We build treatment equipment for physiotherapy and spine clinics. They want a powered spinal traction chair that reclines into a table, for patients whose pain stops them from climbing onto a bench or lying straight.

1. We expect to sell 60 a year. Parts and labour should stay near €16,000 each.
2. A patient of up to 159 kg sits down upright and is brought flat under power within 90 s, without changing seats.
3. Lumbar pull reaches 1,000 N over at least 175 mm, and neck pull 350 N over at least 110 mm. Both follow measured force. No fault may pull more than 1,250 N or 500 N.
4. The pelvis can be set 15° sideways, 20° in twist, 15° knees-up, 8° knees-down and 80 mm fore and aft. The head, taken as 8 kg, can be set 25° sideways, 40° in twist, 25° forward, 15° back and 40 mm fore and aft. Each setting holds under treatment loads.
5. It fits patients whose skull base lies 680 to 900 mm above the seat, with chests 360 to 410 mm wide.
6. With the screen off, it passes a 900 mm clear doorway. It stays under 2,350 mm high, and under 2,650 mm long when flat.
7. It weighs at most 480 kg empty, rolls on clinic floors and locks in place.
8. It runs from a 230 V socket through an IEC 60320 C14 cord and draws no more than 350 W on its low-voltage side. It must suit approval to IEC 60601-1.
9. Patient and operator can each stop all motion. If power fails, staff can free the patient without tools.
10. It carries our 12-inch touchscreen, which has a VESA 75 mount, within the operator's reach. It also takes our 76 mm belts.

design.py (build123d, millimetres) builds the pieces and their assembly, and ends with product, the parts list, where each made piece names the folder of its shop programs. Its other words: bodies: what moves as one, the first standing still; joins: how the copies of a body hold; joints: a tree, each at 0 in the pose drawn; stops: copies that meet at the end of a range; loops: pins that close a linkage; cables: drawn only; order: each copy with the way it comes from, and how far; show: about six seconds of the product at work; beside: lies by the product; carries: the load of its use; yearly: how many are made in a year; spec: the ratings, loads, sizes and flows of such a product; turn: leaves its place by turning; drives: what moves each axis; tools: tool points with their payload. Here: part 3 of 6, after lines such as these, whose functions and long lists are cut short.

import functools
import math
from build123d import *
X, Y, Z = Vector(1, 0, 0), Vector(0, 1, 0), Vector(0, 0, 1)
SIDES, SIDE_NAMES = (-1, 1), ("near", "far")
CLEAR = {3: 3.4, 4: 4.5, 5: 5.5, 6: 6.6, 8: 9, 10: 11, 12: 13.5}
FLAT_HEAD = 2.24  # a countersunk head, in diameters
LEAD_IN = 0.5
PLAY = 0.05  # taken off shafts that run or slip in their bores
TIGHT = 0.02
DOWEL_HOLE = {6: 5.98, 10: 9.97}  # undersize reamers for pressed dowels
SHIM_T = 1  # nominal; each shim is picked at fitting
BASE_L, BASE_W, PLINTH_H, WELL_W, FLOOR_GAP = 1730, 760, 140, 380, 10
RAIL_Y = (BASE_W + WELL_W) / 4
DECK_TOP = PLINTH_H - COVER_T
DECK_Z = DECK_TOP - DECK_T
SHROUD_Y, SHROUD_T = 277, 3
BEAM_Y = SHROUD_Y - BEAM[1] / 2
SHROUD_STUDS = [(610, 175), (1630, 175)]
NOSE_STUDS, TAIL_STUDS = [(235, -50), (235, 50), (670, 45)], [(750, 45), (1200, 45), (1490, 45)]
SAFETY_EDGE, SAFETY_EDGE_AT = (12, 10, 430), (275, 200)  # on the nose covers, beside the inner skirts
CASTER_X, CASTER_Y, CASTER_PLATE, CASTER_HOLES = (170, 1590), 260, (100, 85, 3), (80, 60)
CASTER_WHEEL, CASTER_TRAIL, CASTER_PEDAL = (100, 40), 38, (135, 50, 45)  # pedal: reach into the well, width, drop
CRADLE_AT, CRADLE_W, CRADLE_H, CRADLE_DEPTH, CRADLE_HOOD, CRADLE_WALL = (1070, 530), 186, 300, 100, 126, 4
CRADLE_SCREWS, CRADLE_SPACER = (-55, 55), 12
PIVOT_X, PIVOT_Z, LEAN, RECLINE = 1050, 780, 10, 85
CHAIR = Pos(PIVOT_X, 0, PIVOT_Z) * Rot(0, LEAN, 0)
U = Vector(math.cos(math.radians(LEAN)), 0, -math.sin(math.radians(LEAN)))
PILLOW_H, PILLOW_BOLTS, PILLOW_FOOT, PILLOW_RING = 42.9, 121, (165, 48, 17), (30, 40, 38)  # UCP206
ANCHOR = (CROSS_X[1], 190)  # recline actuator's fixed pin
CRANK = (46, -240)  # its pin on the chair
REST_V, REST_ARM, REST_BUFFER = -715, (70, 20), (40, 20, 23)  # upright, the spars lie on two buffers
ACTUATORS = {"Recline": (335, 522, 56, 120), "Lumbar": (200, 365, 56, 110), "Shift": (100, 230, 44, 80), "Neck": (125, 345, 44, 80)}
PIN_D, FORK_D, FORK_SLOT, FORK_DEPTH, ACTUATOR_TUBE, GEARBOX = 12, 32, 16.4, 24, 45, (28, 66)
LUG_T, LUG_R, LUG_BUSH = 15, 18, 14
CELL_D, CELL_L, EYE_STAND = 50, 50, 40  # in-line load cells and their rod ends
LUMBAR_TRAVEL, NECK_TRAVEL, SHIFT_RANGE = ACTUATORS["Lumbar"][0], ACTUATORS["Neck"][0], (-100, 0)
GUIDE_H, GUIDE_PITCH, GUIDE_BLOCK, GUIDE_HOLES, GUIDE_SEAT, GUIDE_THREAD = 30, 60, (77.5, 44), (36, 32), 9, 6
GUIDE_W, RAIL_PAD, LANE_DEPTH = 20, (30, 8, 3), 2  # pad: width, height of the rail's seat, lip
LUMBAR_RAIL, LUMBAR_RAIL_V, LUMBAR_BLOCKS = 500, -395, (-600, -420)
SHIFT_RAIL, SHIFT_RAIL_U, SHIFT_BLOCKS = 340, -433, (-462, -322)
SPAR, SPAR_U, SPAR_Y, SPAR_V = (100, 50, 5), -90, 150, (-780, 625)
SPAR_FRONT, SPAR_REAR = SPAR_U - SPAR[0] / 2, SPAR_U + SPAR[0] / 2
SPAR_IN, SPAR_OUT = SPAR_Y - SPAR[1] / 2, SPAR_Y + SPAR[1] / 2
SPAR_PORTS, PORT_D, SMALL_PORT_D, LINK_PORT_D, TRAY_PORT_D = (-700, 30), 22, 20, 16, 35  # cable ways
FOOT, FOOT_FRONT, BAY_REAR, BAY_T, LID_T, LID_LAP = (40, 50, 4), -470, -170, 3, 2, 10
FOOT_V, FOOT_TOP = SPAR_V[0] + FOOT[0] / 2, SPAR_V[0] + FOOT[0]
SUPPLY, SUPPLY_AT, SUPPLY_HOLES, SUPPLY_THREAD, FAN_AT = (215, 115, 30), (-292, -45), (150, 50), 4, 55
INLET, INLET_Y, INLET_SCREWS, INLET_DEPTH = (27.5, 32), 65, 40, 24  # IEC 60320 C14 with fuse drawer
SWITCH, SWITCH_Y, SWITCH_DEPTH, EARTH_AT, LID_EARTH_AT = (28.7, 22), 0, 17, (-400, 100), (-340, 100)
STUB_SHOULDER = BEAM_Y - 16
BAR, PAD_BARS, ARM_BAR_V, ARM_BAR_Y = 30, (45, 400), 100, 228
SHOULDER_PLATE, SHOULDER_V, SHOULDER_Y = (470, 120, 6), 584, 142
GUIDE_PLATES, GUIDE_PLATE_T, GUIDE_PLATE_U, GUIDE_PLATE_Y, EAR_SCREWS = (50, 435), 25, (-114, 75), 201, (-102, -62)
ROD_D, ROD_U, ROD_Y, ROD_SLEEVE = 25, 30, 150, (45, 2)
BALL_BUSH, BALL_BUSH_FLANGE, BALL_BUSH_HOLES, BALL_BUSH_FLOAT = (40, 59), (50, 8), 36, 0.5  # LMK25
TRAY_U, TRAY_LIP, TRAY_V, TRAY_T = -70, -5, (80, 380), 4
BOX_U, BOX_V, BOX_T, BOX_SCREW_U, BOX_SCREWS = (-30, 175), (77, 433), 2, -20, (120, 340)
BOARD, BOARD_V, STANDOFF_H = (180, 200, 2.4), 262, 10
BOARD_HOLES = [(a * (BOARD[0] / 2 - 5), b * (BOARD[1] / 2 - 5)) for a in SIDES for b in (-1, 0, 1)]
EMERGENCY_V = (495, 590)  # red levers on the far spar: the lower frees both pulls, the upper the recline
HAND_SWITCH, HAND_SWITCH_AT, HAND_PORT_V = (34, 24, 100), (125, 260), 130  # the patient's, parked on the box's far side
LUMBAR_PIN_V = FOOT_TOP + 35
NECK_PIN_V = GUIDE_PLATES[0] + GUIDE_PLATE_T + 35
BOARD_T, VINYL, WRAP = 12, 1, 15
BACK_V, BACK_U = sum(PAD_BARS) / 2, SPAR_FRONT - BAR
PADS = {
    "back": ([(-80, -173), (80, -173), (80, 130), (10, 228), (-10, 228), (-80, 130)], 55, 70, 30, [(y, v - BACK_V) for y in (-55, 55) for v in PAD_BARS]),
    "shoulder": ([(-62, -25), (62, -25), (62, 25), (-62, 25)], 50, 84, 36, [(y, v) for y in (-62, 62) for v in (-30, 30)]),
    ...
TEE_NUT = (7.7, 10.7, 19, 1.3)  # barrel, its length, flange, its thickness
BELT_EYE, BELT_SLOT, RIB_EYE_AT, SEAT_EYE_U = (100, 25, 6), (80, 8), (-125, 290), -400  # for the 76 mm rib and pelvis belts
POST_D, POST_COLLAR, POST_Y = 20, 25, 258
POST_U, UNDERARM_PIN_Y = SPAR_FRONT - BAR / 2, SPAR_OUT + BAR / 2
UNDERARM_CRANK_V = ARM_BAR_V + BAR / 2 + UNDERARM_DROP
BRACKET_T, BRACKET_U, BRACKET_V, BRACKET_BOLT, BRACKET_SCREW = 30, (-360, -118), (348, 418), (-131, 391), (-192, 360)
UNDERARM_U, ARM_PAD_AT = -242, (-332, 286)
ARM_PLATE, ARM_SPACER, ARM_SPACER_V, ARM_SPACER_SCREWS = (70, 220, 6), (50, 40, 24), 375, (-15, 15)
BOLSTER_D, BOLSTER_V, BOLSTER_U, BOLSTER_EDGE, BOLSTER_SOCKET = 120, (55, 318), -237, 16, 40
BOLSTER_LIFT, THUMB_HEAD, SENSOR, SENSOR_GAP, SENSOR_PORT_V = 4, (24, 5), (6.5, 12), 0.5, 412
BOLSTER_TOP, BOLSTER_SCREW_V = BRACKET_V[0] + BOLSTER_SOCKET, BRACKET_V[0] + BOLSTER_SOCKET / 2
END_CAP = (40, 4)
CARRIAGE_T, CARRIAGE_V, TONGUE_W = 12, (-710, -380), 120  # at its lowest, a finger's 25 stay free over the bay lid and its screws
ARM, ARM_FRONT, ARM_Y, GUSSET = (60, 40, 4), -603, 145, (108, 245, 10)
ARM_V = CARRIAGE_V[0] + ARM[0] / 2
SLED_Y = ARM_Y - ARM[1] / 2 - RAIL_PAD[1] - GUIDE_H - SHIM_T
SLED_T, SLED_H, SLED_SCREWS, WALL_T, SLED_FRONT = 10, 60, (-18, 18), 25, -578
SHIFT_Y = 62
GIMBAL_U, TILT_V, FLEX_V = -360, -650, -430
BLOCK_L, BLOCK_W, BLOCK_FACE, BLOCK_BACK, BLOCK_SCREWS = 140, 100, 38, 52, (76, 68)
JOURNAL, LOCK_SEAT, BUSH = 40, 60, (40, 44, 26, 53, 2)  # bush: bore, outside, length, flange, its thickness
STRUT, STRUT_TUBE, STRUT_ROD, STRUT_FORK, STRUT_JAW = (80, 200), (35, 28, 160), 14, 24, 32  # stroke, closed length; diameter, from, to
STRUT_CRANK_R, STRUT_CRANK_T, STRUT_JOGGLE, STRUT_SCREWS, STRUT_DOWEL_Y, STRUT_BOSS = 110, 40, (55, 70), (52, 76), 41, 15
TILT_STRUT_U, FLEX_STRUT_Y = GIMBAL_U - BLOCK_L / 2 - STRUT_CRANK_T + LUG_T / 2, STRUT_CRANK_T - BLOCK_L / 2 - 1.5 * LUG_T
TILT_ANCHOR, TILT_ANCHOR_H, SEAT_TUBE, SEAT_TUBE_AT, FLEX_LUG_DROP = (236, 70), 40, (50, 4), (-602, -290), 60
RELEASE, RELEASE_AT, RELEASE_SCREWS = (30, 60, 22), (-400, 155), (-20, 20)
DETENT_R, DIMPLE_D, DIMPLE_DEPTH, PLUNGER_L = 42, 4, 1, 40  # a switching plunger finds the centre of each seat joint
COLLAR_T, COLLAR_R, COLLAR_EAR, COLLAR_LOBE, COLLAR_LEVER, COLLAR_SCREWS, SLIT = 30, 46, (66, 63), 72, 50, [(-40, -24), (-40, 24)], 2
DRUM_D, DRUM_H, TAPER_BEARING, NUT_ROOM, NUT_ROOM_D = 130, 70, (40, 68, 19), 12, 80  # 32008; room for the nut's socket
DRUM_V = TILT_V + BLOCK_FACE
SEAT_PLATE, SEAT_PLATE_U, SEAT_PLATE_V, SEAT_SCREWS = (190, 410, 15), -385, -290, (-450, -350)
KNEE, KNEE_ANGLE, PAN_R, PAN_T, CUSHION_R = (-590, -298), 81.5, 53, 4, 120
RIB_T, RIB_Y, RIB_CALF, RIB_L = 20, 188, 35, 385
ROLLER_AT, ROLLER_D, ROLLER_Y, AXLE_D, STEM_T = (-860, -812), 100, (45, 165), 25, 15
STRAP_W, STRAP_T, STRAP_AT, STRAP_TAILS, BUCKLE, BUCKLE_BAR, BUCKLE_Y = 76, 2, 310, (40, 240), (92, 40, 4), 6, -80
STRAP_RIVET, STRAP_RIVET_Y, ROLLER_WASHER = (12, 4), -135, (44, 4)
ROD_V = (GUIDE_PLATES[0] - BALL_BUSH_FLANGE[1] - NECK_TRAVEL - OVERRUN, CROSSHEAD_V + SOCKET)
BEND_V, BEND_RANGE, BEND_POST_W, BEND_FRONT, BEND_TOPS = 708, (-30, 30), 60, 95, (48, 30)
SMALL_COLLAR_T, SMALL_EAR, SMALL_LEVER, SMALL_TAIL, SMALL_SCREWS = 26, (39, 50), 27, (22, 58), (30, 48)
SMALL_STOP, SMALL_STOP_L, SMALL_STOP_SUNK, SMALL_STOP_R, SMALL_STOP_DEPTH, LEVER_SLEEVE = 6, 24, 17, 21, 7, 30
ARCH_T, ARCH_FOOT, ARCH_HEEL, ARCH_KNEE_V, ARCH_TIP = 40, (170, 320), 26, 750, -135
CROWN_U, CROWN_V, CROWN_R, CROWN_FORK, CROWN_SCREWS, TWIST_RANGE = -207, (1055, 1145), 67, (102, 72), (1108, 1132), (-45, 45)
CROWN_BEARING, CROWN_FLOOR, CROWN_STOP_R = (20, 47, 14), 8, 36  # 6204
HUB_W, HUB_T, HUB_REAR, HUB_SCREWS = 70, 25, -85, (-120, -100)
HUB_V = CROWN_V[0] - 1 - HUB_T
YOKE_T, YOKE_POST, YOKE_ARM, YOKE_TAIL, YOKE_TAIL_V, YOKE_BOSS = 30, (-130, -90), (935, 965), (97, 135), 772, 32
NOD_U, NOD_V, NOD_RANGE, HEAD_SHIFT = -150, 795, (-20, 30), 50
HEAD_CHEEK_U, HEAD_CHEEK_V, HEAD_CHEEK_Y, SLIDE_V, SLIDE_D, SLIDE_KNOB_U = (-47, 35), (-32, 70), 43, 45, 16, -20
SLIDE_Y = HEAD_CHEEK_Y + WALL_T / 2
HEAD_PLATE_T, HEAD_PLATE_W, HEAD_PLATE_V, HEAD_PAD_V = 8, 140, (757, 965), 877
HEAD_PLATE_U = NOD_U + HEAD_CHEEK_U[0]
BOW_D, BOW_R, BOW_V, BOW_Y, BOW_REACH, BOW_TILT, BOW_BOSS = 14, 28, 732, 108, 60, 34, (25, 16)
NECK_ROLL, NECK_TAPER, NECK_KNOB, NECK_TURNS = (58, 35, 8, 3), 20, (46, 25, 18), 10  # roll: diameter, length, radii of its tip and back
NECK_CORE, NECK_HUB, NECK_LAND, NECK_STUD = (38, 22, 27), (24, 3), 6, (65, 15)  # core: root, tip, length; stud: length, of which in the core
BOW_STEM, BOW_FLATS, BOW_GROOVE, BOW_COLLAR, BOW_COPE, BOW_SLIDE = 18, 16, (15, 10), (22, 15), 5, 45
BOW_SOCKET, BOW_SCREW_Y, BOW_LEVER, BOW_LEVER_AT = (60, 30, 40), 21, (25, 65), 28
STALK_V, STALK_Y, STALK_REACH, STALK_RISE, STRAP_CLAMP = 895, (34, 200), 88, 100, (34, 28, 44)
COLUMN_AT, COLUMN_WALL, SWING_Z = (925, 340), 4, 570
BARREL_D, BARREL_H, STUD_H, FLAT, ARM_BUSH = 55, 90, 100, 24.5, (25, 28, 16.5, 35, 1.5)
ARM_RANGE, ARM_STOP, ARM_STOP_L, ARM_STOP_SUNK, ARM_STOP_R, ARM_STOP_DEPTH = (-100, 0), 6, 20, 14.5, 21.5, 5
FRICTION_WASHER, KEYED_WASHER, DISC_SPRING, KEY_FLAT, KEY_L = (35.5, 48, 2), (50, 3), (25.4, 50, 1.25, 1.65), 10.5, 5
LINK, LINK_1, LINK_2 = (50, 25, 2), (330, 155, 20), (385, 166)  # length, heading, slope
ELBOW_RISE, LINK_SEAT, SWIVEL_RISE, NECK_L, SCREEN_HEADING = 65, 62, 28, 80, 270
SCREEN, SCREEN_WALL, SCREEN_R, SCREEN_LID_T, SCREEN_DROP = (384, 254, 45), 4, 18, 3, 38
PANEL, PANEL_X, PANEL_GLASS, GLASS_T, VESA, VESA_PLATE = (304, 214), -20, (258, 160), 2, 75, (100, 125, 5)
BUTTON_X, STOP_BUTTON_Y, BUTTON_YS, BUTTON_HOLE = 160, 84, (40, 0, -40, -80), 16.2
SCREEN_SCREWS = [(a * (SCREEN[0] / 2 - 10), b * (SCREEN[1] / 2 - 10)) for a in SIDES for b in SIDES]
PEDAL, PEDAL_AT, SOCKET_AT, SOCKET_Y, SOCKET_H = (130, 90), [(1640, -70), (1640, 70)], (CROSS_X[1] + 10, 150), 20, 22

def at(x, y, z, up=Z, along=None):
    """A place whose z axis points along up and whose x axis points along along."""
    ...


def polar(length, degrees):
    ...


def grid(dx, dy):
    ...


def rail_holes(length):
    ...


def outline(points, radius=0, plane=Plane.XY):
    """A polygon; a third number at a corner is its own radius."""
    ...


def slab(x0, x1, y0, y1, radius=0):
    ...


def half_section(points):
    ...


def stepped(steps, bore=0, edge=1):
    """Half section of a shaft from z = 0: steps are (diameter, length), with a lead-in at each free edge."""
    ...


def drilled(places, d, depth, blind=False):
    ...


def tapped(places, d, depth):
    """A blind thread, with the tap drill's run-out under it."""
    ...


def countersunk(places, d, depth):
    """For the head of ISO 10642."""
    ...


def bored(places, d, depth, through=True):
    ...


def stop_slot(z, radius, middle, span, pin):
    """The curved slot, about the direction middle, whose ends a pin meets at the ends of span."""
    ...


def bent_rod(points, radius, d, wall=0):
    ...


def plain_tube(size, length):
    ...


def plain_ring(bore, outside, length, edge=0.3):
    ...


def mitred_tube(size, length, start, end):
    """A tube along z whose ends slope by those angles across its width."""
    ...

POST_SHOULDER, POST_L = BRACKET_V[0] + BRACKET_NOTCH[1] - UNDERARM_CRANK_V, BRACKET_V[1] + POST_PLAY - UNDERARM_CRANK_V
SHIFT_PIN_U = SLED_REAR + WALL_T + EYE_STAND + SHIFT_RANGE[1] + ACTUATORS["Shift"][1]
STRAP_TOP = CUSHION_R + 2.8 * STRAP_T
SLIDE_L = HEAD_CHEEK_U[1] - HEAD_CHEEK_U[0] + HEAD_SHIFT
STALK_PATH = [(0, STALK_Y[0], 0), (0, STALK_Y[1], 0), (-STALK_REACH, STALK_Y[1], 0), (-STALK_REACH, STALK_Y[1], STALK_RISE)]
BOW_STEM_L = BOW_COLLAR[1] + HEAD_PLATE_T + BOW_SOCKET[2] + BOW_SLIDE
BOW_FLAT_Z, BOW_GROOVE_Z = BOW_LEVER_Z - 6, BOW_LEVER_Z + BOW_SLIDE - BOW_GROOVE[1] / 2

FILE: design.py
def make_bow_stem():
    """Its collar is coped for the bow. The lever's screw bears on either flat, and lets the stem turn only in the groove."""
    with BuildPart() as stem:
        revolve(stepped([BOW_COLLAR, (BOW_STEM - 2 * PLAY, BOW_STEM_L - BOW_COLLAR[1])], edge=LEAD_IN))
        revolve(Plane.XZ * slab(BOW_GROOVE[0] / 2, BOW_STEM, BOW_GROOVE_Z, BOW_GROOVE_Z + BOW_GROOVE[1]), mode=Mode.SUBTRACT)
        for s in SIDES:
            extrude(Plane.XZ * slab(s * BOW_FLATS / 2, s * BOW_STEM, BOW_FLAT_Z, BOW_STEM_L), BOW_STEM, both=True, mode=Mode.SUBTRACT)
        drilled([at(BOW_COLLAR[0] / 2, 0, BOW_COPE - BOW_D / 2, X)], BOW_D, BOW_COLLAR[0])
        tapped([at(0, 0, BOW_STEM_L)], 6, 12)
    return stem.part


def make_bow_socket():
    w, h, length = BOW_SOCKET
    with BuildPart() as socket:
        Box(w, h, length, align=(Align.CENTER, Align.CENTER, Align.MIN))
        bored([at(0, 0, length)], BOW_STEM, length)
        tapped([at(s * BOW_SCREW_Y, 0, 0, -Z) for s in SIDES], 8, 14)
        drilled([at(w / 2, 0, BOW_LEVER_AT, X)], 8, w / 2)
    return socket.part


def neck_core_form():
    (root, tip, length), (hub, back) = NECK_CORE, NECK_HUB
    with BuildPart() as form:
        revolve(half_section([(0, 0), (hub / 2, 0), (hub / 2, back), (root / 2, back), (root / 2, back + NECK_LAND), (tip / 2, length, 5), (0, length)]))
    return form.part


def make_neck_roll_core():
    """The skull presses the foam onto its flank, so that no glue carries the pull."""
    with BuildPart() as core:
        add(neck_core_form())
        tapped([at(0, 0, 0, -Z)], 12, NECK_STUD[1])
    return core.part


def neck_roll_form(inset):
    (d, length, edge, back), taper = NECK_ROLL, math.radians(NECK_TAPER)
    low, knee, high = NECK_HUB[1] - VINYL + inset, NECK_LAND - inset * math.tan(taper / 2), length - inset
    root, tip = d / 2 - inset, d / 2 - inset - (high - knee) * math.tan(taper)
    with BuildPart() as form:
        revolve(half_section([(0, low), (root, low, back - inset), (root, knee), (tip, high, edge - inset), (0, high)]))
    return form.part


def make_neck_roll():
    with BuildPart() as roll:
        add(neck_roll_form(VINYL))
        add(neck_core_form(), mode=Mode.SUBTRACT)
    return roll.part


def neck_cover_mouth():
    return Face(Wire.make_circle(NECK_HUB[0] / 2 + VINYL, Plane.XY.offset(NECK_HUB[1])))


def make_neck_roll_cover():
    """Its hem is drawn round onto the back of the core."""
    with BuildPart() as cover:
        add(neck_roll_form(0))
        add(neck_roll_form(VINYL), mode=Mode.SUBTRACT)
        extrude(neck_cover_mouth(), VINYL, dir=-Z, mode=Mode.SUBTRACT)
    return cover.part


def make_strap_stalk():
    return bent_rod(STALK_PATH, BOW_R, BOW_D)


def make_strap_clamp():
    """Its two knobs set it on the stalk. The forehead strap, like the rib and pelvis belts, is a loose accessory that goes through the head plate's slots"""
    w, d, h = STRAP_CLAMP
    with BuildPart() as clamp:
        extrude(slab(-w / 2, w / 2, -d / 2, d / 2, 6), h)
        drilled([at(0, 0, h)], BOW_D + 0.2, h)
        drilled([at(s * w / 2, 0, h / 2, X * s) for s in SIDES], 8, w / 2)
    return clamp.part


# ---------------------------------------------------------------- screen and arm

JOINT_H = BARREL_H + 2 * ARM_BUSH[4]
KEYED_Z = ARM_BUSH[4] + BARREL_H + FRICTION_WASHER[2]
STUD_TIP = KEYED_Z + KEYED_WASHER[1] + DISC_SPRING[3]
LINK_1_L = (LINK_1[0] - 2 * FLAT) / math.cos(math.radians(LINK_1[2]))
LINK_2_L = LINK_2[0] - 2 * FLAT
ARM_STOP_ZERO = 180 - sum(ARM_RANGE) / 2
ARM_PIN_ANGLES = (ARM_STOP_ZERO - LINK_2[1] + LINK_1[1] + 180, ARM_STOP_ZERO - SCREEN_HEADING + LINK_2[1] + 180)
LINK_PORT = 60  # cable way


def make_screen_column():
    return plain_ring(BARREL_D - 2 * COLUMN_WALL, BARREL_D, SWING_Z - STUD_H - DECK_TOP, 0.01)


def make_arm_pivot_stud():
    """Its shoulder is z = 0; the long flat takes a link, the short one the keyed washer."""
    with BuildPart() as stud:
        revolve(Pos(0, 0, -STUD_H) * stepped([(BARREL_D, STUD_H), (ARM_BUSH[0] - PLAY, STUD_TIP)], edge=LEAD_IN))
        tapped([at(0, 0, STUD_TIP)], 8, 16)
        extrude(slab(FLAT, BARREL_D, -BARREL_D, BARREL_D), -STUD_H, mode=Mode.SUBTRACT)
        extrude(Pos(0, 0, STUD_TIP) * slab(KEY_FLAT, BARREL_D, -BARREL_D, BARREL_D), -KEY_L, mode=Mode.SUBTRACT)
        extrude(stop_slot(0, ARM_STOP_R, ARM_STOP_ZERO, ARM_RANGE, ARM_STOP), -ARM_STOP_DEPTH, dir=Z, mode=Mode.SUBTRACT)
    return stud.part


def make_keyed_washer():
    d, t = KEYED_WASHER
    with BuildPart() as washer:
        with BuildSketch():
            Circle(ARM_BUSH[0] / 2 + 0.1)
            add(slab(KEY_FLAT + 0.1, d, -d, d), mode=Mode.SUBTRACT)
        Cylinder(d / 2, t, align=(Align.CENTER, Align.CENTER, Align.MIN))
        extrude(amount=t, mode=Mode.SUBTRACT)
    return washer.part


def make_arm_pivot_barrel():
    """Of its two pin holes, the swing and the elbow use the first, the swivel the second."""
    with BuildPart() as barrel:
        revolve(stepped([(BARREL_D, BARREL_H)]))
        bored([at(0, 0, BARREL_H)], ARM_BUSH[1], BARREL_H)
        extrude(slab(FLAT, BARREL_D, -BARREL_D, BARREL_D), BARREL_H, mode=Mode.SUBTRACT)
        drilled([at(*polar(ARM_STOP_R, angle), -Z) for angle in ARM_PIN_ANGLES], DOWEL_HOLE[ARM_STOP], ARM_STOP_SUNK, blind=True)
    return barrel.part


def link(length, slope):
    with BuildPart() as tube:
        add(mitred_tube(LINK, length, slope, slope))
        drilled([at(0, LINK[1] / 2, z, Y) for z in (LINK_PORT, length - LINK_PORT)], LINK_PORT_D, LINK[2])
    return tube.part


def make_first_link():
    return link(LINK_1_L, LINK_1[2])


def make_second_link():
    return link(LINK_2_L, 0)


def make_screen_neck():
    return plain_tube(LINK, NECK_L)


def make_screen_plate():
    """VESA 75, about the origin."""
    w, h, t = VESA_PLATE
    with BuildPart() as plate:
        extrude(slab(-w / 2, w / 2, -w / 2, h - w / 2, 8), t)
        drilled([at(a, b, t) for a, b in grid(VESA, VESA)], CLEAR[4], t)
    return plate.part


SCREEN_PORT = (BUTTON_X - 10, -104)


def make_screen_lid():
    w, h, _ = SCREEN
    with BuildPart() as lid:
        extrude(slab(-w / 2, w / 2, -h / 2, h / 2, SCREEN_R), SCREEN_LID_T)
        drilled([at(x, y, SCREEN_LID_T) for x, y in grid(VESA, VESA) + SCREEN_SCREWS], CLEAR[4], SCREEN_LID_T)
        drilled([at(*SCREEN_PORT, SCREEN_LID_T)], SMALL_PORT_D, SCREEN_LID_T)
    return lid.part


def make_screen_housing():
    """Open at the back, z = 0."""
    (w, h, depth), wall = SCREEN, SCREEN_WALL
    with BuildPart() as housing:
        extrude(slab(-w / 2, w / 2, -h / 2, h / 2, SCREEN_R), depth)
        chamfer(housing.edges().group_by(Axis.Z)[-1], 2)
        extrude(slab(wall - w / 2, w / 2 - wall, wall - h / 2, h / 2 - wall, SCREEN_R - wall), depth - wall, mode=Mode.SUBTRACT)
        with Locations(*SCREEN_SCREWS):
            Cylinder(6, depth - wall, align=(Align.CENTER, Align.CENTER, Align.MIN))
        drilled([at(x, y, 0, -Z) for x, y in SCREEN_SCREWS], 3.4, 16)
        extrude(Pos(PANEL_X, 0) * slab(-PANEL[0] / 2 - 0.5, PANEL[0] / 2 + 0.5, -PANEL[1] / 2 - 0.5, PANEL[1] / 2 + 0.5, 4), depth, mode=Mode.SUBTRACT)
        drilled([at(BUTTON_X, y, depth) for y in (STOP_BUTTON_Y, *BUTTON_YS)], BUTTON_HOLE, wall)
    return housing.part


# ---------------------------------------------------------------- bought parts

BOTTOM = (Align.CENTER, Align.CENTER, Align.MIN)
CAP_HEAD = {3: (5.5, 2.5), 4: (7, 3), 5: (8.5, 4), 6: (10, 5), 8: (13, 6), 10: (16, 8), 12: (18, 10)}  # diameter, key
BUTTON_HEAD = {4: (7.6, 2.5), 5: (9.5, 3), 6: (10.5, 4), 8: (14, 5)}


@functools.cache
def make_screw(standard, d, length):
    r, tip = d / 2, 0.12 * d
    shank = [(0, -length), (r - tip, -length), (r, tip - length), (r, 0)]
    if standard == "ISO4762":
        (head, key), high = CAP_HEAD[d], d
        crown = [(head / 2, 0), (head / 2, 0.9 * d), (head / 2 - 0.08 * d, d)]
    elif standard == "ISO10642":
        key, high, head = 0.65 * d, 0, FLAT_HEAD * d
        shank, crown = shank[:-1], [(r, r - head / 2), (head / 2, 0)]
    elif standard == "TAPPING":
        key, high, shank = 2.5, 3.5, [(0, -length), (0.4, -length), (r, 0.8 * d - length), (r, 0)]
        crown = [(4, 0), (4, 2), (2.6, high)]
    else:
        (head, key), high = BUTTON_HEAD[d], 0.55 * d
        crown = [(head / 2, 0), (head / 2, 0.08 * d), (0.41 * head, 0.33 * d), (0.62 * key, high)]
    with BuildPart() as screw:
        revolve(half_section(shank + crown + [(0, high)]))
        with BuildSketch(Plane.XY.offset(high)):
            RegularPolygon(key / 2, 6, major_radius=False)
        extrude(amount=-0.55 * high or -0.35 * d, mode=Mode.SUBTRACT)
    return screw.part


def make_set_screw():
    with BuildPart() as screw:
        revolve(Pos(0, 0, -6) * stepped([(6, 6)], edge=0.6))
        with BuildSketch():
            RegularPolygon(1.5, 6, major_radius=False)
        extrude(amount=-2.4, mode=Mode.SUBTRACT)
    return screw.part


def make_nut(d, flats, height):
    with BuildPart() as nut:
        with BuildSketch():
            RegularPolygon(flats / 2, 6, major_radius=False)
            Circle(d / 2, mode=Mode.SUBTRACT)
        extrude(amount=height)
    return nut.part


def make_dowel(d, length):
    return plain_ring(0, d, length, d / 10)


def make_tee_nut():
    """Without its four prongs"""
    barrel, length, flange, t = TEE_NUT
    with BuildPart() as nut:
        revolve(half_section([(3, -length), (barrel / 2, -length), (barrel / 2, 0), (flange / 2, 0), (flange / 2, t), (3, t)]))
    return nut.part


def make_clip():
    with BuildPart() as clip:
        add(plain_ring(9, 18.5, 1.1, 0.05))
        extrude(outline([(0, 0), (10, -7), (10, 7)]), 1.1, mode=Mode.SUBTRACT)
    return clip.part


def make_flanged_bush(size):
    """Wrapped bushes, like the clinch studs, are oversize as sold; drawn at the size of their holes"""
    bore, outside, length, flange, t = size
    with BuildPart() as bush:
        revolve(half_section([(bore / 2, t - length), (outside / 2, t - length), (outside / 2, 0), (flange / 2, 0), (flange / 2, t), (bore / 2, t)]))
    return bush.part


def make_ball_bush():
    (d, length), (side, t) = BALL_BUSH, BALL_BUSH_FLANGE
    with BuildPart() as bush:
        extrude(slab(-side / 2, side / 2, -side / 2, side / 2, 6), t)
        with Locations((0, 0, t - length)):
            Cylinder((d - TIGHT) / 2, length, align=BOTTOM)
        drilled([at(0, 0, t)], ROD_D + PLAY, length)
        drilled([at(a, b, t) for a, b in grid(BALL_BUSH_HOLES, BALL_BUSH_HOLES)], CLEAR[5], t)
    return bush.part


def make_taper_ring(cone):
    """The cup's back face is z = 0, the cone's z = the bearing's width."""
    bore, outside, width = TAPER_BEARING
    cup = [(30, 0), (outside / 2, 0), (outside / 2, 14.5), (32.5, 14.5)]
    rollers = [(bore / 2, 1), (30.1, 1), (32.4, 14.5), (26, width - 1), (26, width), (bore / 2, width)]
    with BuildPart() as ring:
        revolve(half_section(rollers if cone else cup))
    return ring.part


def make_lock_nut():
    with BuildPart() as nut:
        add(plain_ring(JOURNAL, 58, 9, 1))
        with PolarLocations(29, 4):
            Box(5, 6, 20, mode=Mode.SUBTRACT)
    return nut.part


def make_pillow_block():
    length, width, t = PILLOW_FOOT
    with BuildPart() as housing:
        extrude(Pos(0, 0, -PILLOW_H) * slab(-length / 2, length / 2, -width / 2, width / 2, 12), t)
        with BuildSketch(Plane.XZ):
            Circle(41)
            Polygon((-46, t - PILLOW_H), (46, t - PILLOW_H), (40, 0), (-40, 0), align=None)
        extrude(amount=14, both=True)
        drilled([at(0, 20, 0, Y)], PILLOW_RING[1] + 0.1, 40)
        drilled([at(s * PILLOW_BOLTS / 2, 0, t - PILLOW_H) for s in SIDES], 17, t)
    return housing.part


GRUBS = [Rot(0, 0, angle) * at(0, 0, PILLOW_RING[2] - 4, X) for angle in (-60, 60)]


def make_pillow_ring():
    bore, outside, length = PILLOW_RING
    with BuildPart() as ring:
        add(plain_ring(bore, outside, length))
        drilled([grub * Pos(0, 0, outside / 2) for grub in GRUBS], 6, outside / 2)
    return ring.part


def make_caster_fork():
    """The pedal, at -y, belongs to the plate and doesn't swivel; the swivel itself is drawn solid, turned outward to clear the plate's screws"""
    (length, width, t), (d, tread), (reach, pedal, drop) = CASTER_PLATE, CASTER_WHEEL, CASTER_PEDAL
    axle = d / 2 - DECK_Z
    with BuildPart() as fork:
        extrude(slab(-length / 2, length / 2, -width / 2, width / 2, 8), -t)
        with Locations((0, 0, -18)):
            Cylinder(32, 18 - t, align=BOTTOM)
        extrude(outline([(-28, -18), (45, -18), (CASTER_TRAIL + 14, axle - 12, 10), (CASTER_TRAIL - 12, axle - 12, 10)], plane=Plane.YZ), tread / 2 + 6, both=True)
        extrude(outline([(-40, -22), (70, -22), (70, -DECK_Z), (-40, -DECK_Z)], plane=Plane.YZ), tread / 2 + 3, both=True, mode=Mode.SUBTRACT)
        with Locations((0, CASTER_TRAIL, axle)):
            Cylinder(5, tread + 6, rotation=(0, 90, 0))
        lever = [(-28, -15), (-75, -15), (-97, -drop), (-reach, -drop), (-reach, -drop - 3), (-95, -drop - 3), (-73, -18), (-28, -18)]
        extrude(outline(lever, plane=Plane.YZ), 12, both=True)
        extrude(Pos(0, 0, -drop) * slab(-pedal / 2, pedal / 2, -reach, -97, 8), -3)
        drilled([at(a, b, 0) for a, b in grid(*CASTER_HOLES)], CLEAR[8], t)
    return fork.part


def make_caster_wheel():
    d, tread = CASTER_WHEEL
    with BuildPart() as wheel:
        hub = tread / 2 + 3 - PLAY
        revolve(half_section([(5 + PLAY, -hub), (12, -hub), (12, -6), (36, -6), (38, -tread / 2), (d / 2, -tread / 2, 5), (d / 2, tread / 2, 5), (38, tread / 2), (36, 6), (12, 6), (12, hub), (5 + PLAY, hub)]))
    return wheel.part


def fork_end(part_z, depth=FORK_DEPTH):
    """Cuts the slot and the pin hole of an actuator's fork, whose pin is the origin."""
    extrude(half_section([(-FORK_D, -FORK_D * part_z), (FORK_D, -FORK_D * part_z), (FORK_D, depth * part_z), (-FORK_D, depth * part_z)]), FORK_SLOT / 2, both=True, mode=Mode.SUBTRACT)
    drilled([at(0, FORK_D / 2, 0, Y)], PIN_D + 0.1, FORK_D)


def make_actuator_case(axis):
    """From the rear pin along z; worm gear box across, motor at +x."""
    _, closed, motor, can = ACTUATORS[axis]
    low, high = GEARBOX
    with BuildPart() as case:
        extrude(Pos(0, 0, -FORK_D / 2) * slab(-FORK_D / 2, FORK_D / 2, -FORK_D / 2, FORK_D / 2, 8), low + FORK_D / 2)
        fork_end(1)
        with BuildSketch(Plane.XY.offset(low)):
            with Locations((motor / 2, 0)):
                SlotCenterToCenter(motor, motor + 6)
        extrude(amount=high - low)
        with Locations((0, 0, high)):
            add(plain_ring(FORK_D + 0.2, ACTUATOR_TUBE, closed - FORK_D - high, 1))
        with Locations((motor + 2, 0, high)):
            add(plain_ring(0, motor - 6, can, 3))
    return case.part


def make_actuator_rod(axis):
    """Its pin is the origin."""
    length = ACTUATORS[axis][1] - GEARBOX[1] - 1
    with BuildPart() as rod:
        revolve(Pos(0, 0, -length) * stepped([(FORK_D, length + FORK_D / 2)]))
        fork_end(-1)
    return rod.part


def strut_fork(low, high):
    return extrude(Pos(0, 0, low) * slab(-STRUT_FORK / 2, STRUT_FORK / 2, -FORK_D / 2, FORK_D / 2, 3), high - low)


def make_strut_case():
    """From its pin along z."""
    d, low, high = STRUT_TUBE
    with BuildPart() as case:
        strut_fork(-STRUT_FORK / 2, low)
        fork_end(1)
        with Locations((0, 0, low)):
            add(plain_ring(STRUT_ROD + 0.2, d, high - low, 2))
    return case.part


def make_strut_rod():
    """Its pin is the origin; the fork holds the release head."""
    (_, low, high), closed = STRUT_TUBE, STRUT[1]
    with BuildPart() as rod:
        strut_fork(high - closed, STRUT_FORK / 2)
        fork_end(-1, STRUT_JAW)
        with Locations((0, 0, low + 1 - closed)):
            Cylinder(STRUT_ROD / 2, high - low, align=BOTTOM)
    return rod.part


def make_release_housing(hole, depth):
    w, length, h = RELEASE
    with BuildPart() as housing:
        extrude(slab(-w / 2, w / 2, -length / 2, length / 2, 6), h)
        drilled([at(0, y, 0, -Z) for y in RELEASE_SCREWS], hole, depth)
    return housing.part


def make_release_handle():
    root, h = RELEASE[0] / 2, RELEASE[2]
    with BuildPart() as handle:
        extrude(Pos(0, 0, h - 9) * outline([(root, -10), (root + 50, -16, 10), (root + 50, 16, 10), (root, 10)]), 7)
    return handle.part


def make_plunger():
    """From the ball outward; the ball is drawn pressed in"""
    with BuildPart() as plunger:
        revolve(half_section([(0, PLAY), (1, PLAY), (2.5, 1), (4.4, 1), (5, 1.6), (5, PLUNGER_L - 8), (3, PLUNGER_L - 8), (3, PLUNGER_L), (0, PLUNGER_L)]))
    return plunger.part


def make_rest_buffer():
    """Its stud points to -z."""
    d, h, stud = REST_BUFFER
    with BuildPart() as buffer:
        revolve(half_section([(0, -stud), (3.2, -stud), (4, 0.8 - stud), (4, 0), (d / 2, 0), (0.42 * d, h, 2.4), (0, h)]))
    return buffer.part


def make_disc_spring():
    """Drawn as fitted; free, it is 2.85 high."""
    bore, d, t, h = DISC_SPRING
    with BuildPart() as disc:
        revolve(half_section([(d / 2, 0), (d / 2, t), (bore / 2, h), (bore / 2, h - t)]))
    return disc.part


ROD_END_L = 54

def make_rod_end():
    with BuildPart() as end:
        Cylinder(16, 16, rotation=(90, 0, 0))
        with Locations((0, 0, 8)):
            Cylinder(6, ROD_END_L - 8, align=BOTTOM)
        with Locations((0, 0, EYE_STAND - 6)):
            add(make_nut(11, 18, 6))
        drilled([at(0, 8, 0, Y)], PIN_D, 16)
    return end.part


def make_load_cell():
    with BuildPart() as cell:
        revolve(stepped([(30, 6), (CELL_D, CELL_L - 12), (30, 6)]))
        drilled([at(0, 0, 0, -Z), at(0, 0, CELL_L)], 12, 23)
    return cell.part


def rail_section(play):
    w, waist, h = GUIDE_W / 2 + play, 7.3 + play, 17.5 + play
    half = [(w, 0), (w, 7), (waist, 9), (waist, 11.5), (w, 13.5), (w, h)]
    return outline(half + [(-y, z) for y, z in reversed(half)], plane=Plane.YZ)


def make_rail(length):
    with BuildPart() as rail:
        extrude(rail_section(0), length / 2, both=True)
        drilled([at(x, 0, GUIDE_H) for x in rail_holes(length)], 6, GUIDE_H)
        drilled([at(x, 0, GUIDE_H) for x in rail_holes(length)], 9.5, GUIDE_H - GUIDE_SEAT)
    return rail.part


def make_rail_block():
    length, width = GUIDE_BLOCK
    with BuildPart() as block:
        extrude(outline([(-width / 2, 4.6), (width / 2, 4.6), (width / 2, GUIDE_H - 1), (-width / 2, GUIDE_H - 1)], 2, Plane.YZ), length / 2, both=True)
        extrude(Pos(0, 0, GUIDE_H - 4) * slab(-25, 25, -width / 2, width / 2), 4)
        extrude(rail_section(PLAY), length, both=True, mode=Mode.SUBTRACT)
        drilled([at(a, b, GUIDE_H) for a, b in grid(*GUIDE_HOLES)], 5, GUIDE_THREAD)
    return block.part


LEVER_THREAD, BOLT_L = 13, 40


def make_lever(d, stud, reach):
    """Without a stud it is tapped."""
    hub, high = 1.5 * d + 10, 3.5 * d
    with BuildPart() as lever:
        revolve(Pos(0, 0, -stud) * stepped([(d, stud)] * bool(stud) + [(0.75 * hub, 10), (hub, high - 10)]))
        extrude(half_section([(0, high - 12), (reach, high + 8, 3), (reach, high + 16, 3), (0, high - 1)]), 5, both=True)
        if not stud:
            drilled([at(0, 0, 0, -Z)], d, LEVER_THREAD)
    return lever.part


def make_carriage_bolt():
    with BuildPart() as bolt:
        revolve(half_section([(0, -BOLT_L), (3.2, -BOLT_L), (4, 0.8 - BOLT_L), (4, 0), (10, 0), (10, 1), (6, 3.6), (0, 4.5)]))
        Box(8, 8, 5, align=(Align.CENTER, Align.CENTER, Align.MAX))
    return bolt.part


def make_thumb_screw():
    """Without its knurl"""
    with BuildPart() as screw:
        revolve(Pos(0, 0, -BRACKET_T) * stepped([(6, BRACKET_T), THUMB_HEAD], edge=0.6))
    return screw.part


def make_neck_knob():
    d, h, thread_l = NECK_KNOB
    with BuildPart() as knob:
        revolve(half_section([(6, 0), (11, 0), (11, 8), (d / 2, 10), (d / 2, h, 3), (0, h), (0, thread_l), (6, thread_l)]))
        with Locations((0, 0, h / 2)):
            with PolarLocations(d / 2 + 2, 12):
                Cylinder(4, h, mode=Mode.SUBTRACT)
    return knob.part


KNOB_STUD, KNOB_TIP = 20, 6


def make_star_knob():
    with BuildPart() as knob:
        revolve(half_section([(0, -KNOB_STUD), (KNOB_TIP / 2, -KNOB_STUD), (4, 1 - KNOB_STUD), (4, 0), (8, 0), (9, 10), (20, 13), (20, 26, 6), (0, 26)]))
        with Locations((0, 0, 20)):
            with PolarLocations(24, 6):
                Cylinder(7.5, 24, mode=Mode.SUBTRACT)
    return knob.part


PLUG_HEAD = 1.5


def ribbed_plug(section, wall):
    """section gives the head's outline, set in. The ribs are oversize, and fold back in the hole."""
    with BuildPart() as plug:
        extrude(section(0), PLUG_HEAD)
        extrude(section(wall + 1.2), -13)
        for z in (-12, -8, -4):
            extrude(Pos(0, 0, z) * section(wall - 0.4), 1)
        extrude(section(wall + 2.6), -13, mode=Mode.SUBTRACT)
    return plug.part


def make_tube_plug(size):
    w, h, wall = size
    return ribbed_plug(lambda inset: slab(inset - w / 2, w / 2 - inset, inset - h / 2, h / 2 - inset, 2 * wall - inset), wall)


def make_arm_plug():
    with BuildPart() as plug:
        add(make_tube_plug(ARM))
        Cylinder(8, 13, align=(Align.CENTER, Align.CENTER, Align.MAX))
        drilled([at(0, 0, PLUG_HEAD)], 8, 13 + PLUG_HEAD)
    return plug.part


def make_round_plug(d, wall):
    return ribbed_plug(lambda inset: Face(Wire.make_circle(d / 2 - inset)), wall)


def make_grommet(hole, wall):
    r = hole / 2
    with BuildPart() as grommet:
        revolve(half_section([(r - 2, -wall - 2), (r, -wall - 2), (r + 0.8, -wall), (r, -wall), (r, 0), (r + 3, 0), (r + 3, 2, 1), (r - 2, 2, 1)]))
    return grommet.part


def make_power_supply():
    length, width, height = SUPPLY
    with BuildPart() as supply:
        extrude(slab(-length / 2, length / 2, -width / 2, width / 2, 1), height)
        extrude(Pos(0, 0, 16) * slab(-length / 2, 14 - length / 2, 4 - width / 2, width / 2 - 4), height, mode=Mode.SUBTRACT)  # terminals
        drilled([at(a, b, 0, -Z) for a, b in grid(*SUPPLY_HOLES)], 4, SUPPLY_THREAD)
        drilled([at(FAN_AT, 0, height)], 60, 2)
    return supply.part


def make_mains_inlet():
    w, h = INLET
    with BuildPart() as inlet:
        extrude(slab(-INLET_SCREWS / 2 - 5, INLET_SCREWS / 2 + 5, -h / 2 - 2, h / 2 + 2, 10), 3)
        extrude(slab(0.2 - w / 2, w / 2 - 0.2, 0.2 - h / 2, h / 2 - 0.2, 2), -INLET_DEPTH)
        extrude(Pos(0, 0, 3) * outline([(-12.3, -3.3), (12.3, -3.3), (12.3, 8.3), (7.3, 13.3), (-7.3, 13.3), (-12.3, 8.3)]), -16.5, mode=Mode.SUBTRACT)
        countersunk([at(s * INLET_SCREWS / 2, 0, 3) for s in SIDES], 3, 3)
    return inlet.part


def make_mains_switch():
    w, h = (size / 2 - 0.2 for size in SWITCH)
    with BuildPart() as housing:
        extrude(slab(-15.5, 15.5, -12.5, 12.5, 1), 2.2)
        extrude(slab(-w, w, -h, h, 0.4), -SWITCH_DEPTH)
        for s in SIDES:
            extrude(half_section([(s * w, -BAY_T), (s * (w + 0.75), -BAY_T), (s * w, -11)]), 5, both=True)
        extrude(Pos(0, 0, -12) * slab(1 - w, w - 1, 1 - h, h - 1), 15, mode=Mode.SUBTRACT)
    return housing.part


def make_switch_rocker():
    w, h = (size / 2 - 1.25 for size in SWITCH)
    with BuildPart() as rocker:
        extrude(half_section([(-w, -4), (0, -12), (w, -4), (w, 6), (0, 2.5), (-w, 2.5)]), h, both=True)
    return rocker.part


def make_standoff():
    with BuildPart() as standoff:
        with BuildSketch():
            RegularPolygon(2.75, 6, major_radius=False)
        extrude(amount=STANDOFF_H)
        Cylinder(1.5, 5, align=(Align.CENTER, Align.CENTER, Align.MAX))
        drilled([at(0, 0, STANDOFF_H)], 3, 7)
    return standoff.part


def make_pedal_socket():
    with BuildPart() as socket:
        revolve(Pos(0, 0, -10) * stepped([(16, 10), (21, 4), (15, 32)], edge=0.5))
    return socket.part


def make_safety_edge():
    w, h, length = SAFETY_EDGE
    with BuildPart() as edge:
        extrude(outline([(-w / 2, 0), (w / 2, 0), (w / 2, h, 4), (-w / 2, h, 4)], plane=Plane.YZ), length / 2, both=True)
    return edge.part


def make_hand_switch():
    w, t, length = HAND_SWITCH
    with BuildPart() as grip:
        extrude(slab(-w / 2, w / 2, -t / 2, t / 2, 9), length)
        fillet(grip.edges().filter_by(Plane.XY), 2)
    return grip.part


def make_rivet():
    head, shank = STRAP_RIVET
    with BuildPart() as rivet:
        revolve(half_section([(0, CUSHION_R - STRAP_TOP), (shank / 2, CUSHION_R - STRAP_TOP), (shank / 2, 0), (head / 2, 0), (head / 2, 0.8), (0.3 * head, 1.8), (0, 2)]))
    return rivet.part


def make_touchscreen():
    depth = SCREEN[2]
    with BuildPart() as panel:
        extrude(Pos(PANEL_X, 0) * slab(-PANEL[0] / 2, PANEL[0] / 2, -PANEL[1] / 2, PANEL[1] / 2, 4), depth)
        with Locations((PANEL_X, 0, depth)):
            Box(PANEL_GLASS[0] + 3, PANEL_GLASS[1] + 3, 2 * GLASS_T, mode=Mode.SUBTRACT)
        drilled([at(a, b, 0, -Z) for a, b in grid(VESA, VESA)], 4, 10)
    return panel.part


def make_touchscreen_glass():
    with BuildPart() as glass:
        Box(*PANEL_GLASS, GLASS_T, align=BOTTOM)
    return glass.part


BUTTON_DEPTH = 30


def make_button(*head):
    with BuildPart() as body:
        revolve(Pos(0, 0, -BUTTON_DEPTH) * stepped([(14, 16), (16, 14), (21, 3), *head], edge=0.4))
    return body.part


def make_stop_head():
    with BuildPart() as head:
        revolve(half_section([(0, 0), (7, 0), (7, 7), (15, 8), (15, 16, 4), (0, 16)]))
    return head.part


def make_strap_buckle():
    w, h, t = BUCKLE
    with BuildPart() as buckle:
        extrude(slab(-w / 2, w / 2, -h / 2, h / 2, 8), t)
        extrude(slab(-STRAP_W / 2 - 1, STRAP_W / 2 + 1, BUCKLE_BAR - h / 2, h / 2 - BUCKLE_BAR, 1), t, mode=Mode.SUBTRACT)
    return buckle.part


def make_pedal_base():
    with BuildPart() as base:
        extrude(slab(-PEDAL[0] / 2, PEDAL[0] / 2, -PEDAL[1] / 2, PEDAL[1] / 2, 14), 16)
    return base.part


def make_pedal_treadle():
    half = PEDAL[0] / 2 - 4
    with BuildPart() as treadle:
        extrude(half_section([(-half, 0), (half, 0), (half, 8, 4), (-half, 22, 8)]), PEDAL[1] / 2 - 6, both=True)
    return treadle.part


# ---------------------------------------------------------------- places

def chair(x, y, z, up=Z, along=None):
    return CHAIR * at(x, y, z, up, along)


def point(x, y, z, frame=CHAIR):
    return (frame * Pos(x, y, z)).position


def side_plate(x, y, z, t, along=X):
    """For a plate drawn in side view whose middle plane lies at y."""
    return at(x, y + t / 2, z, -Y, along)


def aimed(start, end, pin):
    """At start, with z toward end and y along the pin."""
    way = (end - start).normalized()
    return at(*start, way, pin.cross(way))


PINS = {  # the case's pin, the rod's pin and their direction
    "Recline": (Vector(ANCHOR[0], 0, ANCHOR[1]), point(CRANK[0], 0, CRANK[1]), -Y),
    "Tilt": (point(TILT_STRUT_U, TILT_ANCHOR[0], TILT_V + TILT_ANCHOR[1]), point(TILT_STRUT_U, 0, TILT_V + STRUT_CRANK_R), U),
    "Flexion": (point(SEAT_TUBE_AT[0], FLEX_STRUT_Y, SEAT_TUBE_AT[1] - FLEX_LUG_DROP), point(GIMBAL_U, FLEX_STRUT_Y, FLEX_V + STRUT_CRANK_R), Y),
}
STROKES = {axis: sizes[:2] for axis, sizes in ACTUATORS.items()} | {"Tilt": STRUT, "Flexion": STRUT}
CASES = {"Lumbar": chair(SPAR_U, 0, LUMBAR_PIN_V), "Shift": chair(SHIFT_PIN_U, SHIFT_Y, ARM_V, -X, Z), "Neck": chair(ROD_U, 0, NECK_PIN_V)} | {axis: aimed(*pins) for axis, pins in PINS.items()}
RUN_OUT = {"Lumbar": 0, "Shift": SHIFT_RANGE[1], "Neck": 0} | {axis: (end - start).length - STROKES[axis][1] for axis, (start, end, _) in PINS.items()}
RODS = {axis: CASES[axis] * Pos(0, 0, closed + RUN_OUT[axis]) for axis, (_, closed) in STROKES.items()}
CLEVISES = [place * at(0, -FORK_D / 2, 0, Y) for axis in STROKES for place in (CASES[axis], RODS[axis])]
LUG_BUSHES = [place * at(0, -LUG_T / 2, 0, Y) for place in (CASES["Recline"], RODS["Recline"], RODS["Tilt"], RODS["Flexion"])]
RESTS = [chair(SPAR_REAR + REST_BUFFER[1], s * SPAR_Y, REST_V, X, Y * s) for s in SIDES]
CELLS = [RODS[axis] * Pos(0, 0, EYE_STAND) for axis in ("Lumbar", "Neck")]
CASTERS = [at(x, s * CASTER_Y, DECK_Z, Z, X * s) for x in CASTER_X for s in SIDES]
CRADLES = [at(CRADLE_AT[0], s * (SHROUD_Y + SHROUD_T), CRADLE_AT[1], Y * s, -X * s) for s in SIDES]
CRADLE_SEATS = [cradle * Pos(0, v, 2 * CRADLE_WALL) for cradle in CRADLES for v in CRADLE_SCREWS]
COVER_STUDS = [at(x, s * (RAIL_Y + y), PLINTH_H, -Z) for studs in (NOSE_STUDS, TAIL_STUDS) for s in SIDES for x, y in studs]
SIDE_STUDS = [at(x, s * (SHROUD_Y + SHROUD_T), z, -Y * s) for s in SIDES for x, z in SHROUD_STUDS]
PILLOW_RINGS = [chair(0, s * STUB_SHOULDER, 0, Y * s, Z) for s in SIDES]
PILLOW_SEATS = [at(PIVOT_X + a * PILLOW_BOLTS / 2, s * BEAM_Y, PIVOT_Z - PILLOW_H + PILLOW_FOOT[2]) for s in SIDES for a in SIDES]
LUMBAR_RAILS = [chair(SPAR_FRONT - RAIL_PAD[1], s * SPAR_Y, 0, -X, Z) for s in SIDES]
SHIFT_RAIL_Y = SLED_Y + SHIM_T + GUIDE_H
SHIFT_RAILS = [chair(0, s * SHIFT_RAIL_Y, ARM_V, -Y * s) for s in SIDES]
LUMBAR_SEATS = [rail * Pos(v + a, b, GUIDE_H + CARRIAGE_T - LANE_DEPTH) for rail in LUMBAR_RAILS for v in LUMBAR_BLOCKS for a, b in grid(*GUIDE_HOLES)]
SHIFT_SEATS = [rail * Pos(u + a, b, GUIDE_H + SHIM_T + SLED_T) for rail in SHIFT_RAILS for u in SHIFT_BLOCKS for a, b in grid(*GUIDE_HOLES)]
EAR_PADS = [chair(0, s * SPAR_OUT, v + GUIDE_PLATE_T / 2, Y * s) for s in SIDES for v in GUIDE_PLATES]
BALL_BUSHES = [chair(ROD_U, s * ROD_Y, v, up) for v, up in ((GUIDE_PLATES[0], -Z), (GUIDE_PLATES[1] + GUIDE_PLATE_T, Z)) for s in SIDES]
STANDOFFS = [chair(TRAY_U + TRAY_T, a, BOARD_V + b, X) for a, b in BOARD_HOLES]
INLET_AT, SWITCH_AT = (chair(FOOT_FRONT - BAY_T, y, FOOT_V, -X) for y in (INLET_Y, SWITCH_Y))
EARTH = chair(*EARTH_AT, SPAR_V[0], -Z)
EMERGENCIES = [chair(SPAR_U, SPAR_OUT, v, Y, Z) for v in EMERGENCY_V]
ARM_PLUGS = [chair(ARM_FRONT, s * ARM_Y, ARM_V, -X, Z) for s in SIDES]
SENSORS = [chair(BOLSTER_U, s * POST_Y, BOLSTER_TOP + BOLSTER_LIFT + SENSOR_GAP) for s in SIDES]
HAND_SWITCH_Y = SPAR_IN + BOX_T + HAND_SWITCH[1] / 2
PAD_PLACES = {
    "back": [chair(BACK_U, 0, BACK_V, -X)],
    "shoulder": [chair(SPAR_FRONT - SHOULDER_PLATE[2], s * SHOULDER_Y, SHOULDER_V, -X) for s in SIDES],
    "head": [chair(HEAD_PLATE_U - HEAD_PLATE_T, 0, HEAD_PAD_V, -X)],
    "arm": [chair(ARM_PAD_AT[0], s * (POST_Y + BRACKET_T / 2 + ARM_SPACER[2] + ARM_PLATE[2]), ARM_PAD_AT[1], Y * s, -X * s) for s in SIDES],
    "underarm": [chair(UNDERARM_U, s * POST_Y, BRACKET_V[1]) for s in SIDES],
}


def behind_pad(kind, depth):
    return [pad * at(x, y, -depth, -Z) for pad in PAD_PLACES[kind] for x, y in PADS[kind][4]]


BLOCKS = [chair(GIMBAL_U, 0, TILT_V, -X, Z), chair(GIMBAL_U, 0, FLEX_V, -Y, -Z)]
DRUM = chair(GIMBAL_U, 0, DRUM_V, Z, -X)
TAPERS = [DRUM * at(0, 0, NUT_ROOM + TAPER_BEARING[2], -Z), DRUM * Pos(0, 0, DRUM_H - TAPER_BEARING[2])]
SEAT_COLLAR = DRUM * Pos(0, 0, DRUM_H)
STRUT_CRANKS = [BLOCKS[0] * at(0, 0, BLOCK_L / 2 + STRUT_CRANK_T, -Z, X), BLOCKS[1] * at(0, 0, BLOCK_L / 2 + LUG_T - STRUT_CRANK_T, Z, -X)]
RELEASES = [chair(RELEASE_AT[0], s * RELEASE_AT[1], SEAT_PLATE_V, -Z, Y * s) for s in SIDES]
PLUNGERS = [BLOCKS[0] * at(-DETENT_R, 0, -BLOCK_L / 2, -Z), SEAT_COLLAR * at(-LOCK_SEAT / 2, 0, COLLAR_T / 2, -X), BLOCKS[1] * at(-DETENT_R, 0, -BLOCK_L / 2, -Z)]
BELT_EYES = [*(chair(RIB_EYE_AT[0] + s * BELT_EYE[2] / 2, s * SPAR_OUT, RIB_EYE_AT[1], -X * s, Z) for s in SIDES),
             *(chair(SEAT_EYE_U, s * (RIB_Y + RIB_T / 2), SEAT_PLATE_V + SEAT_PLATE[2] + 2, Z, X * s) for s in SIDES)]
UNDERARM_PINS = [chair(POST_U, s * UNDERARM_PIN_Y, ARM_BAR_V - BAR / 2) for s in SIDES]
POSTS = [chair(POST_U, s * POST_Y, UNDERARM_CRANK_V, Z, X + Y * s) for s in SIDES]
POST_ENDS = [pin * at(0, 0, 0, -Z) for pin in UNDERARM_PINS] + [post * Pos(0, 0, POST_L) for post in POSTS]
HEAD_COLLARS = [chair(ARCH_FOOT[0], 0, BEND_V, -X), chair(CROWN_U, 0, CROWN_V[1], Z, -X), chair(NOD_U, -YOKE_T / 2, NOD_V, -Y)]
HEAD_LEVERS = [collar * at(SMALL_LEVER, SMALL_EAR[1] / 2, SMALL_COLLAR_T / 2, Y, along) for collar, along in zip(HEAD_COLLARS, (-Z, -X, X))]
SMALL_BUSHES = [HEAD_COLLARS[0], chair(ARCH_FOOT[1], 0, BEND_V, X), HEAD_COLLARS[2], chair(NOD_U, YOKE_T / 2, NOD_V, Y)]
HEAD_STOPS = [chair(CROWN_U + CROWN_STOP_R, 0, HUB_V + HUB_T), chair(NOD_U + SMALL_STOP_R, YOKE_T / 2, NOD_V, Y)]
CROWN_BEARINGS = [chair(CROWN_U, 0, v) for v in (CROWN_V[0] + CROWN_FLOOR, CROWN_V[1] - CROWN_BEARING[2])]
SLIDE_ENDS = [chair(HEAD_PLATE_U + SLIDE_L, s * SLIDE_Y, NOD_V + SLIDE_V, X) for s in SIDES]
BOW_STEM_U, STALK_U = HEAD_PLATE_U - HEAD_PLATE_T - BOW_COLLAR[1], HEAD_PLATE_U + BOW_D / 2
BOW_U = BOW_STEM_U + BOW_COPE - BOW_D / 2
SLIDE_STOPS = [*SLIDE_ENDS, chair(BOW_STEM_U + BOW_STEM_L, 0, BOW_V, X)]
CLAMP_AT = chair(STALK_U - STALK_REACH, STALK_Y[1], STALK_V + STALK_RISE - STRAP_CLAMP[2] / 2 + 2)
KNOBS = [chair(NOD_U + SLIDE_KNOB_U, -SLIDE_Y, NOD_V + SLIDE_V + SLIDE_D / 2 - PLAY + KNOB_STUD), *(CLAMP_AT * at(s * (BOW_D / 2 + KNOB_STUD), 0, 0, X * s) for s in SIDES)]
BOW = chair(BOW_U, 0, BOW_V) * Rot(0, BOW_TILT, 0)
NECK_PADS = [BOW * at(-BOW_REACH - BOW_BOSS[0] / 2, s * (BOW_Y - BOW_BOSS[1] / 2), 0, -Y * s) for s in SIDES]

SWING = Vector(*COLUMN_AT, SWING_Z)
LINK_1_WAY = polar(1, LINK_1[1]) + Z * math.tan(math.radians(LINK_1[2]))
LINK_1_START = SWING + polar(FLAT, LINK_1[1]) + Z * (JOINT_H / 2)
ELBOW = LINK_1_START + LINK_1_WAY * (LINK_1[0] - 2 * FLAT) + polar(FLAT, LINK_1[1]) + Z * ELBOW_RISE
LINK_2_START = ELBOW + polar(FLAT, LINK_2[1]) + Z * (ARM_BUSH[4] + LINK_SEAT)
SWIVEL = LINK_2_START + polar(LINK_2[0] - FLAT, LINK_2[1]) + Z * SWIVEL_RISE
STUDS = [Pos(p) * Rot(0, 0, a) for p, a in ((SWING, 2 * LINK_1[1] - LINK_2[1] + 180), (ELBOW, LINK_1[1] + 180), (SWIVEL, LINK_2[1] + 180))]
BARRELS = [Pos(p + Z * ARM_BUSH[4]) * Rot(0, 0, a) for p, a in ((SWING, LINK_1[1]), (ELBOW, LINK_2[1]), (SWIVEL, SCREEN_HEADING))]
LINKS = [at(*LINK_1_START, LINK_1_WAY.normalized(), LINK_1_WAY.cross(Z.cross(LINK_1_WAY)).normalized()), at(*LINK_2_START, polar(1, LINK_2[1]), Z)]
LID = BARRELS[2] * at(FLAT + NECK_L + VESA_PLATE[2], 0, BARREL_H / 2 - SCREEN_DROP, X)
LINK_GROMMETS = [*(place * at(0, LINK[1] / 2, z, Y) for place, length in zip(LINKS, (LINK_1_L, LINK_2_L)) for z in (LINK_PORT, length - LINK_PORT)),
                 chair(HAND_SWITCH_AT[0], SPAR_IN + BOX_T, HAND_PORT_V, Y)]
BUTTONS = [LID * Pos(BUTTON_X, y, SCREEN_LID_T + SCREEN[2]) for y in (STOP_BUTTON_Y, *BUTTON_YS)]
END_CAPS = [*(chair(BOLSTER_U, s * POST_Y, BOLSTER_V[0], -Z) for s in SIDES), *(chair(ROLLER_AT[0], s * ROLLER_Y[1], ROLLER_AT[1], Y * s) for s in SIDES),
            *(chair(ROD_U, s * ROD_Y, ROD_V[0], -Z) for s in SIDES), *(stud * Pos(0, 0, STUD_TIP) for stud in STUDS[::-1])]
KNOBS.append(END_CAPS[-1] * Pos(0, 0, END_CAP[1]))  # holds the screen's arm on its column
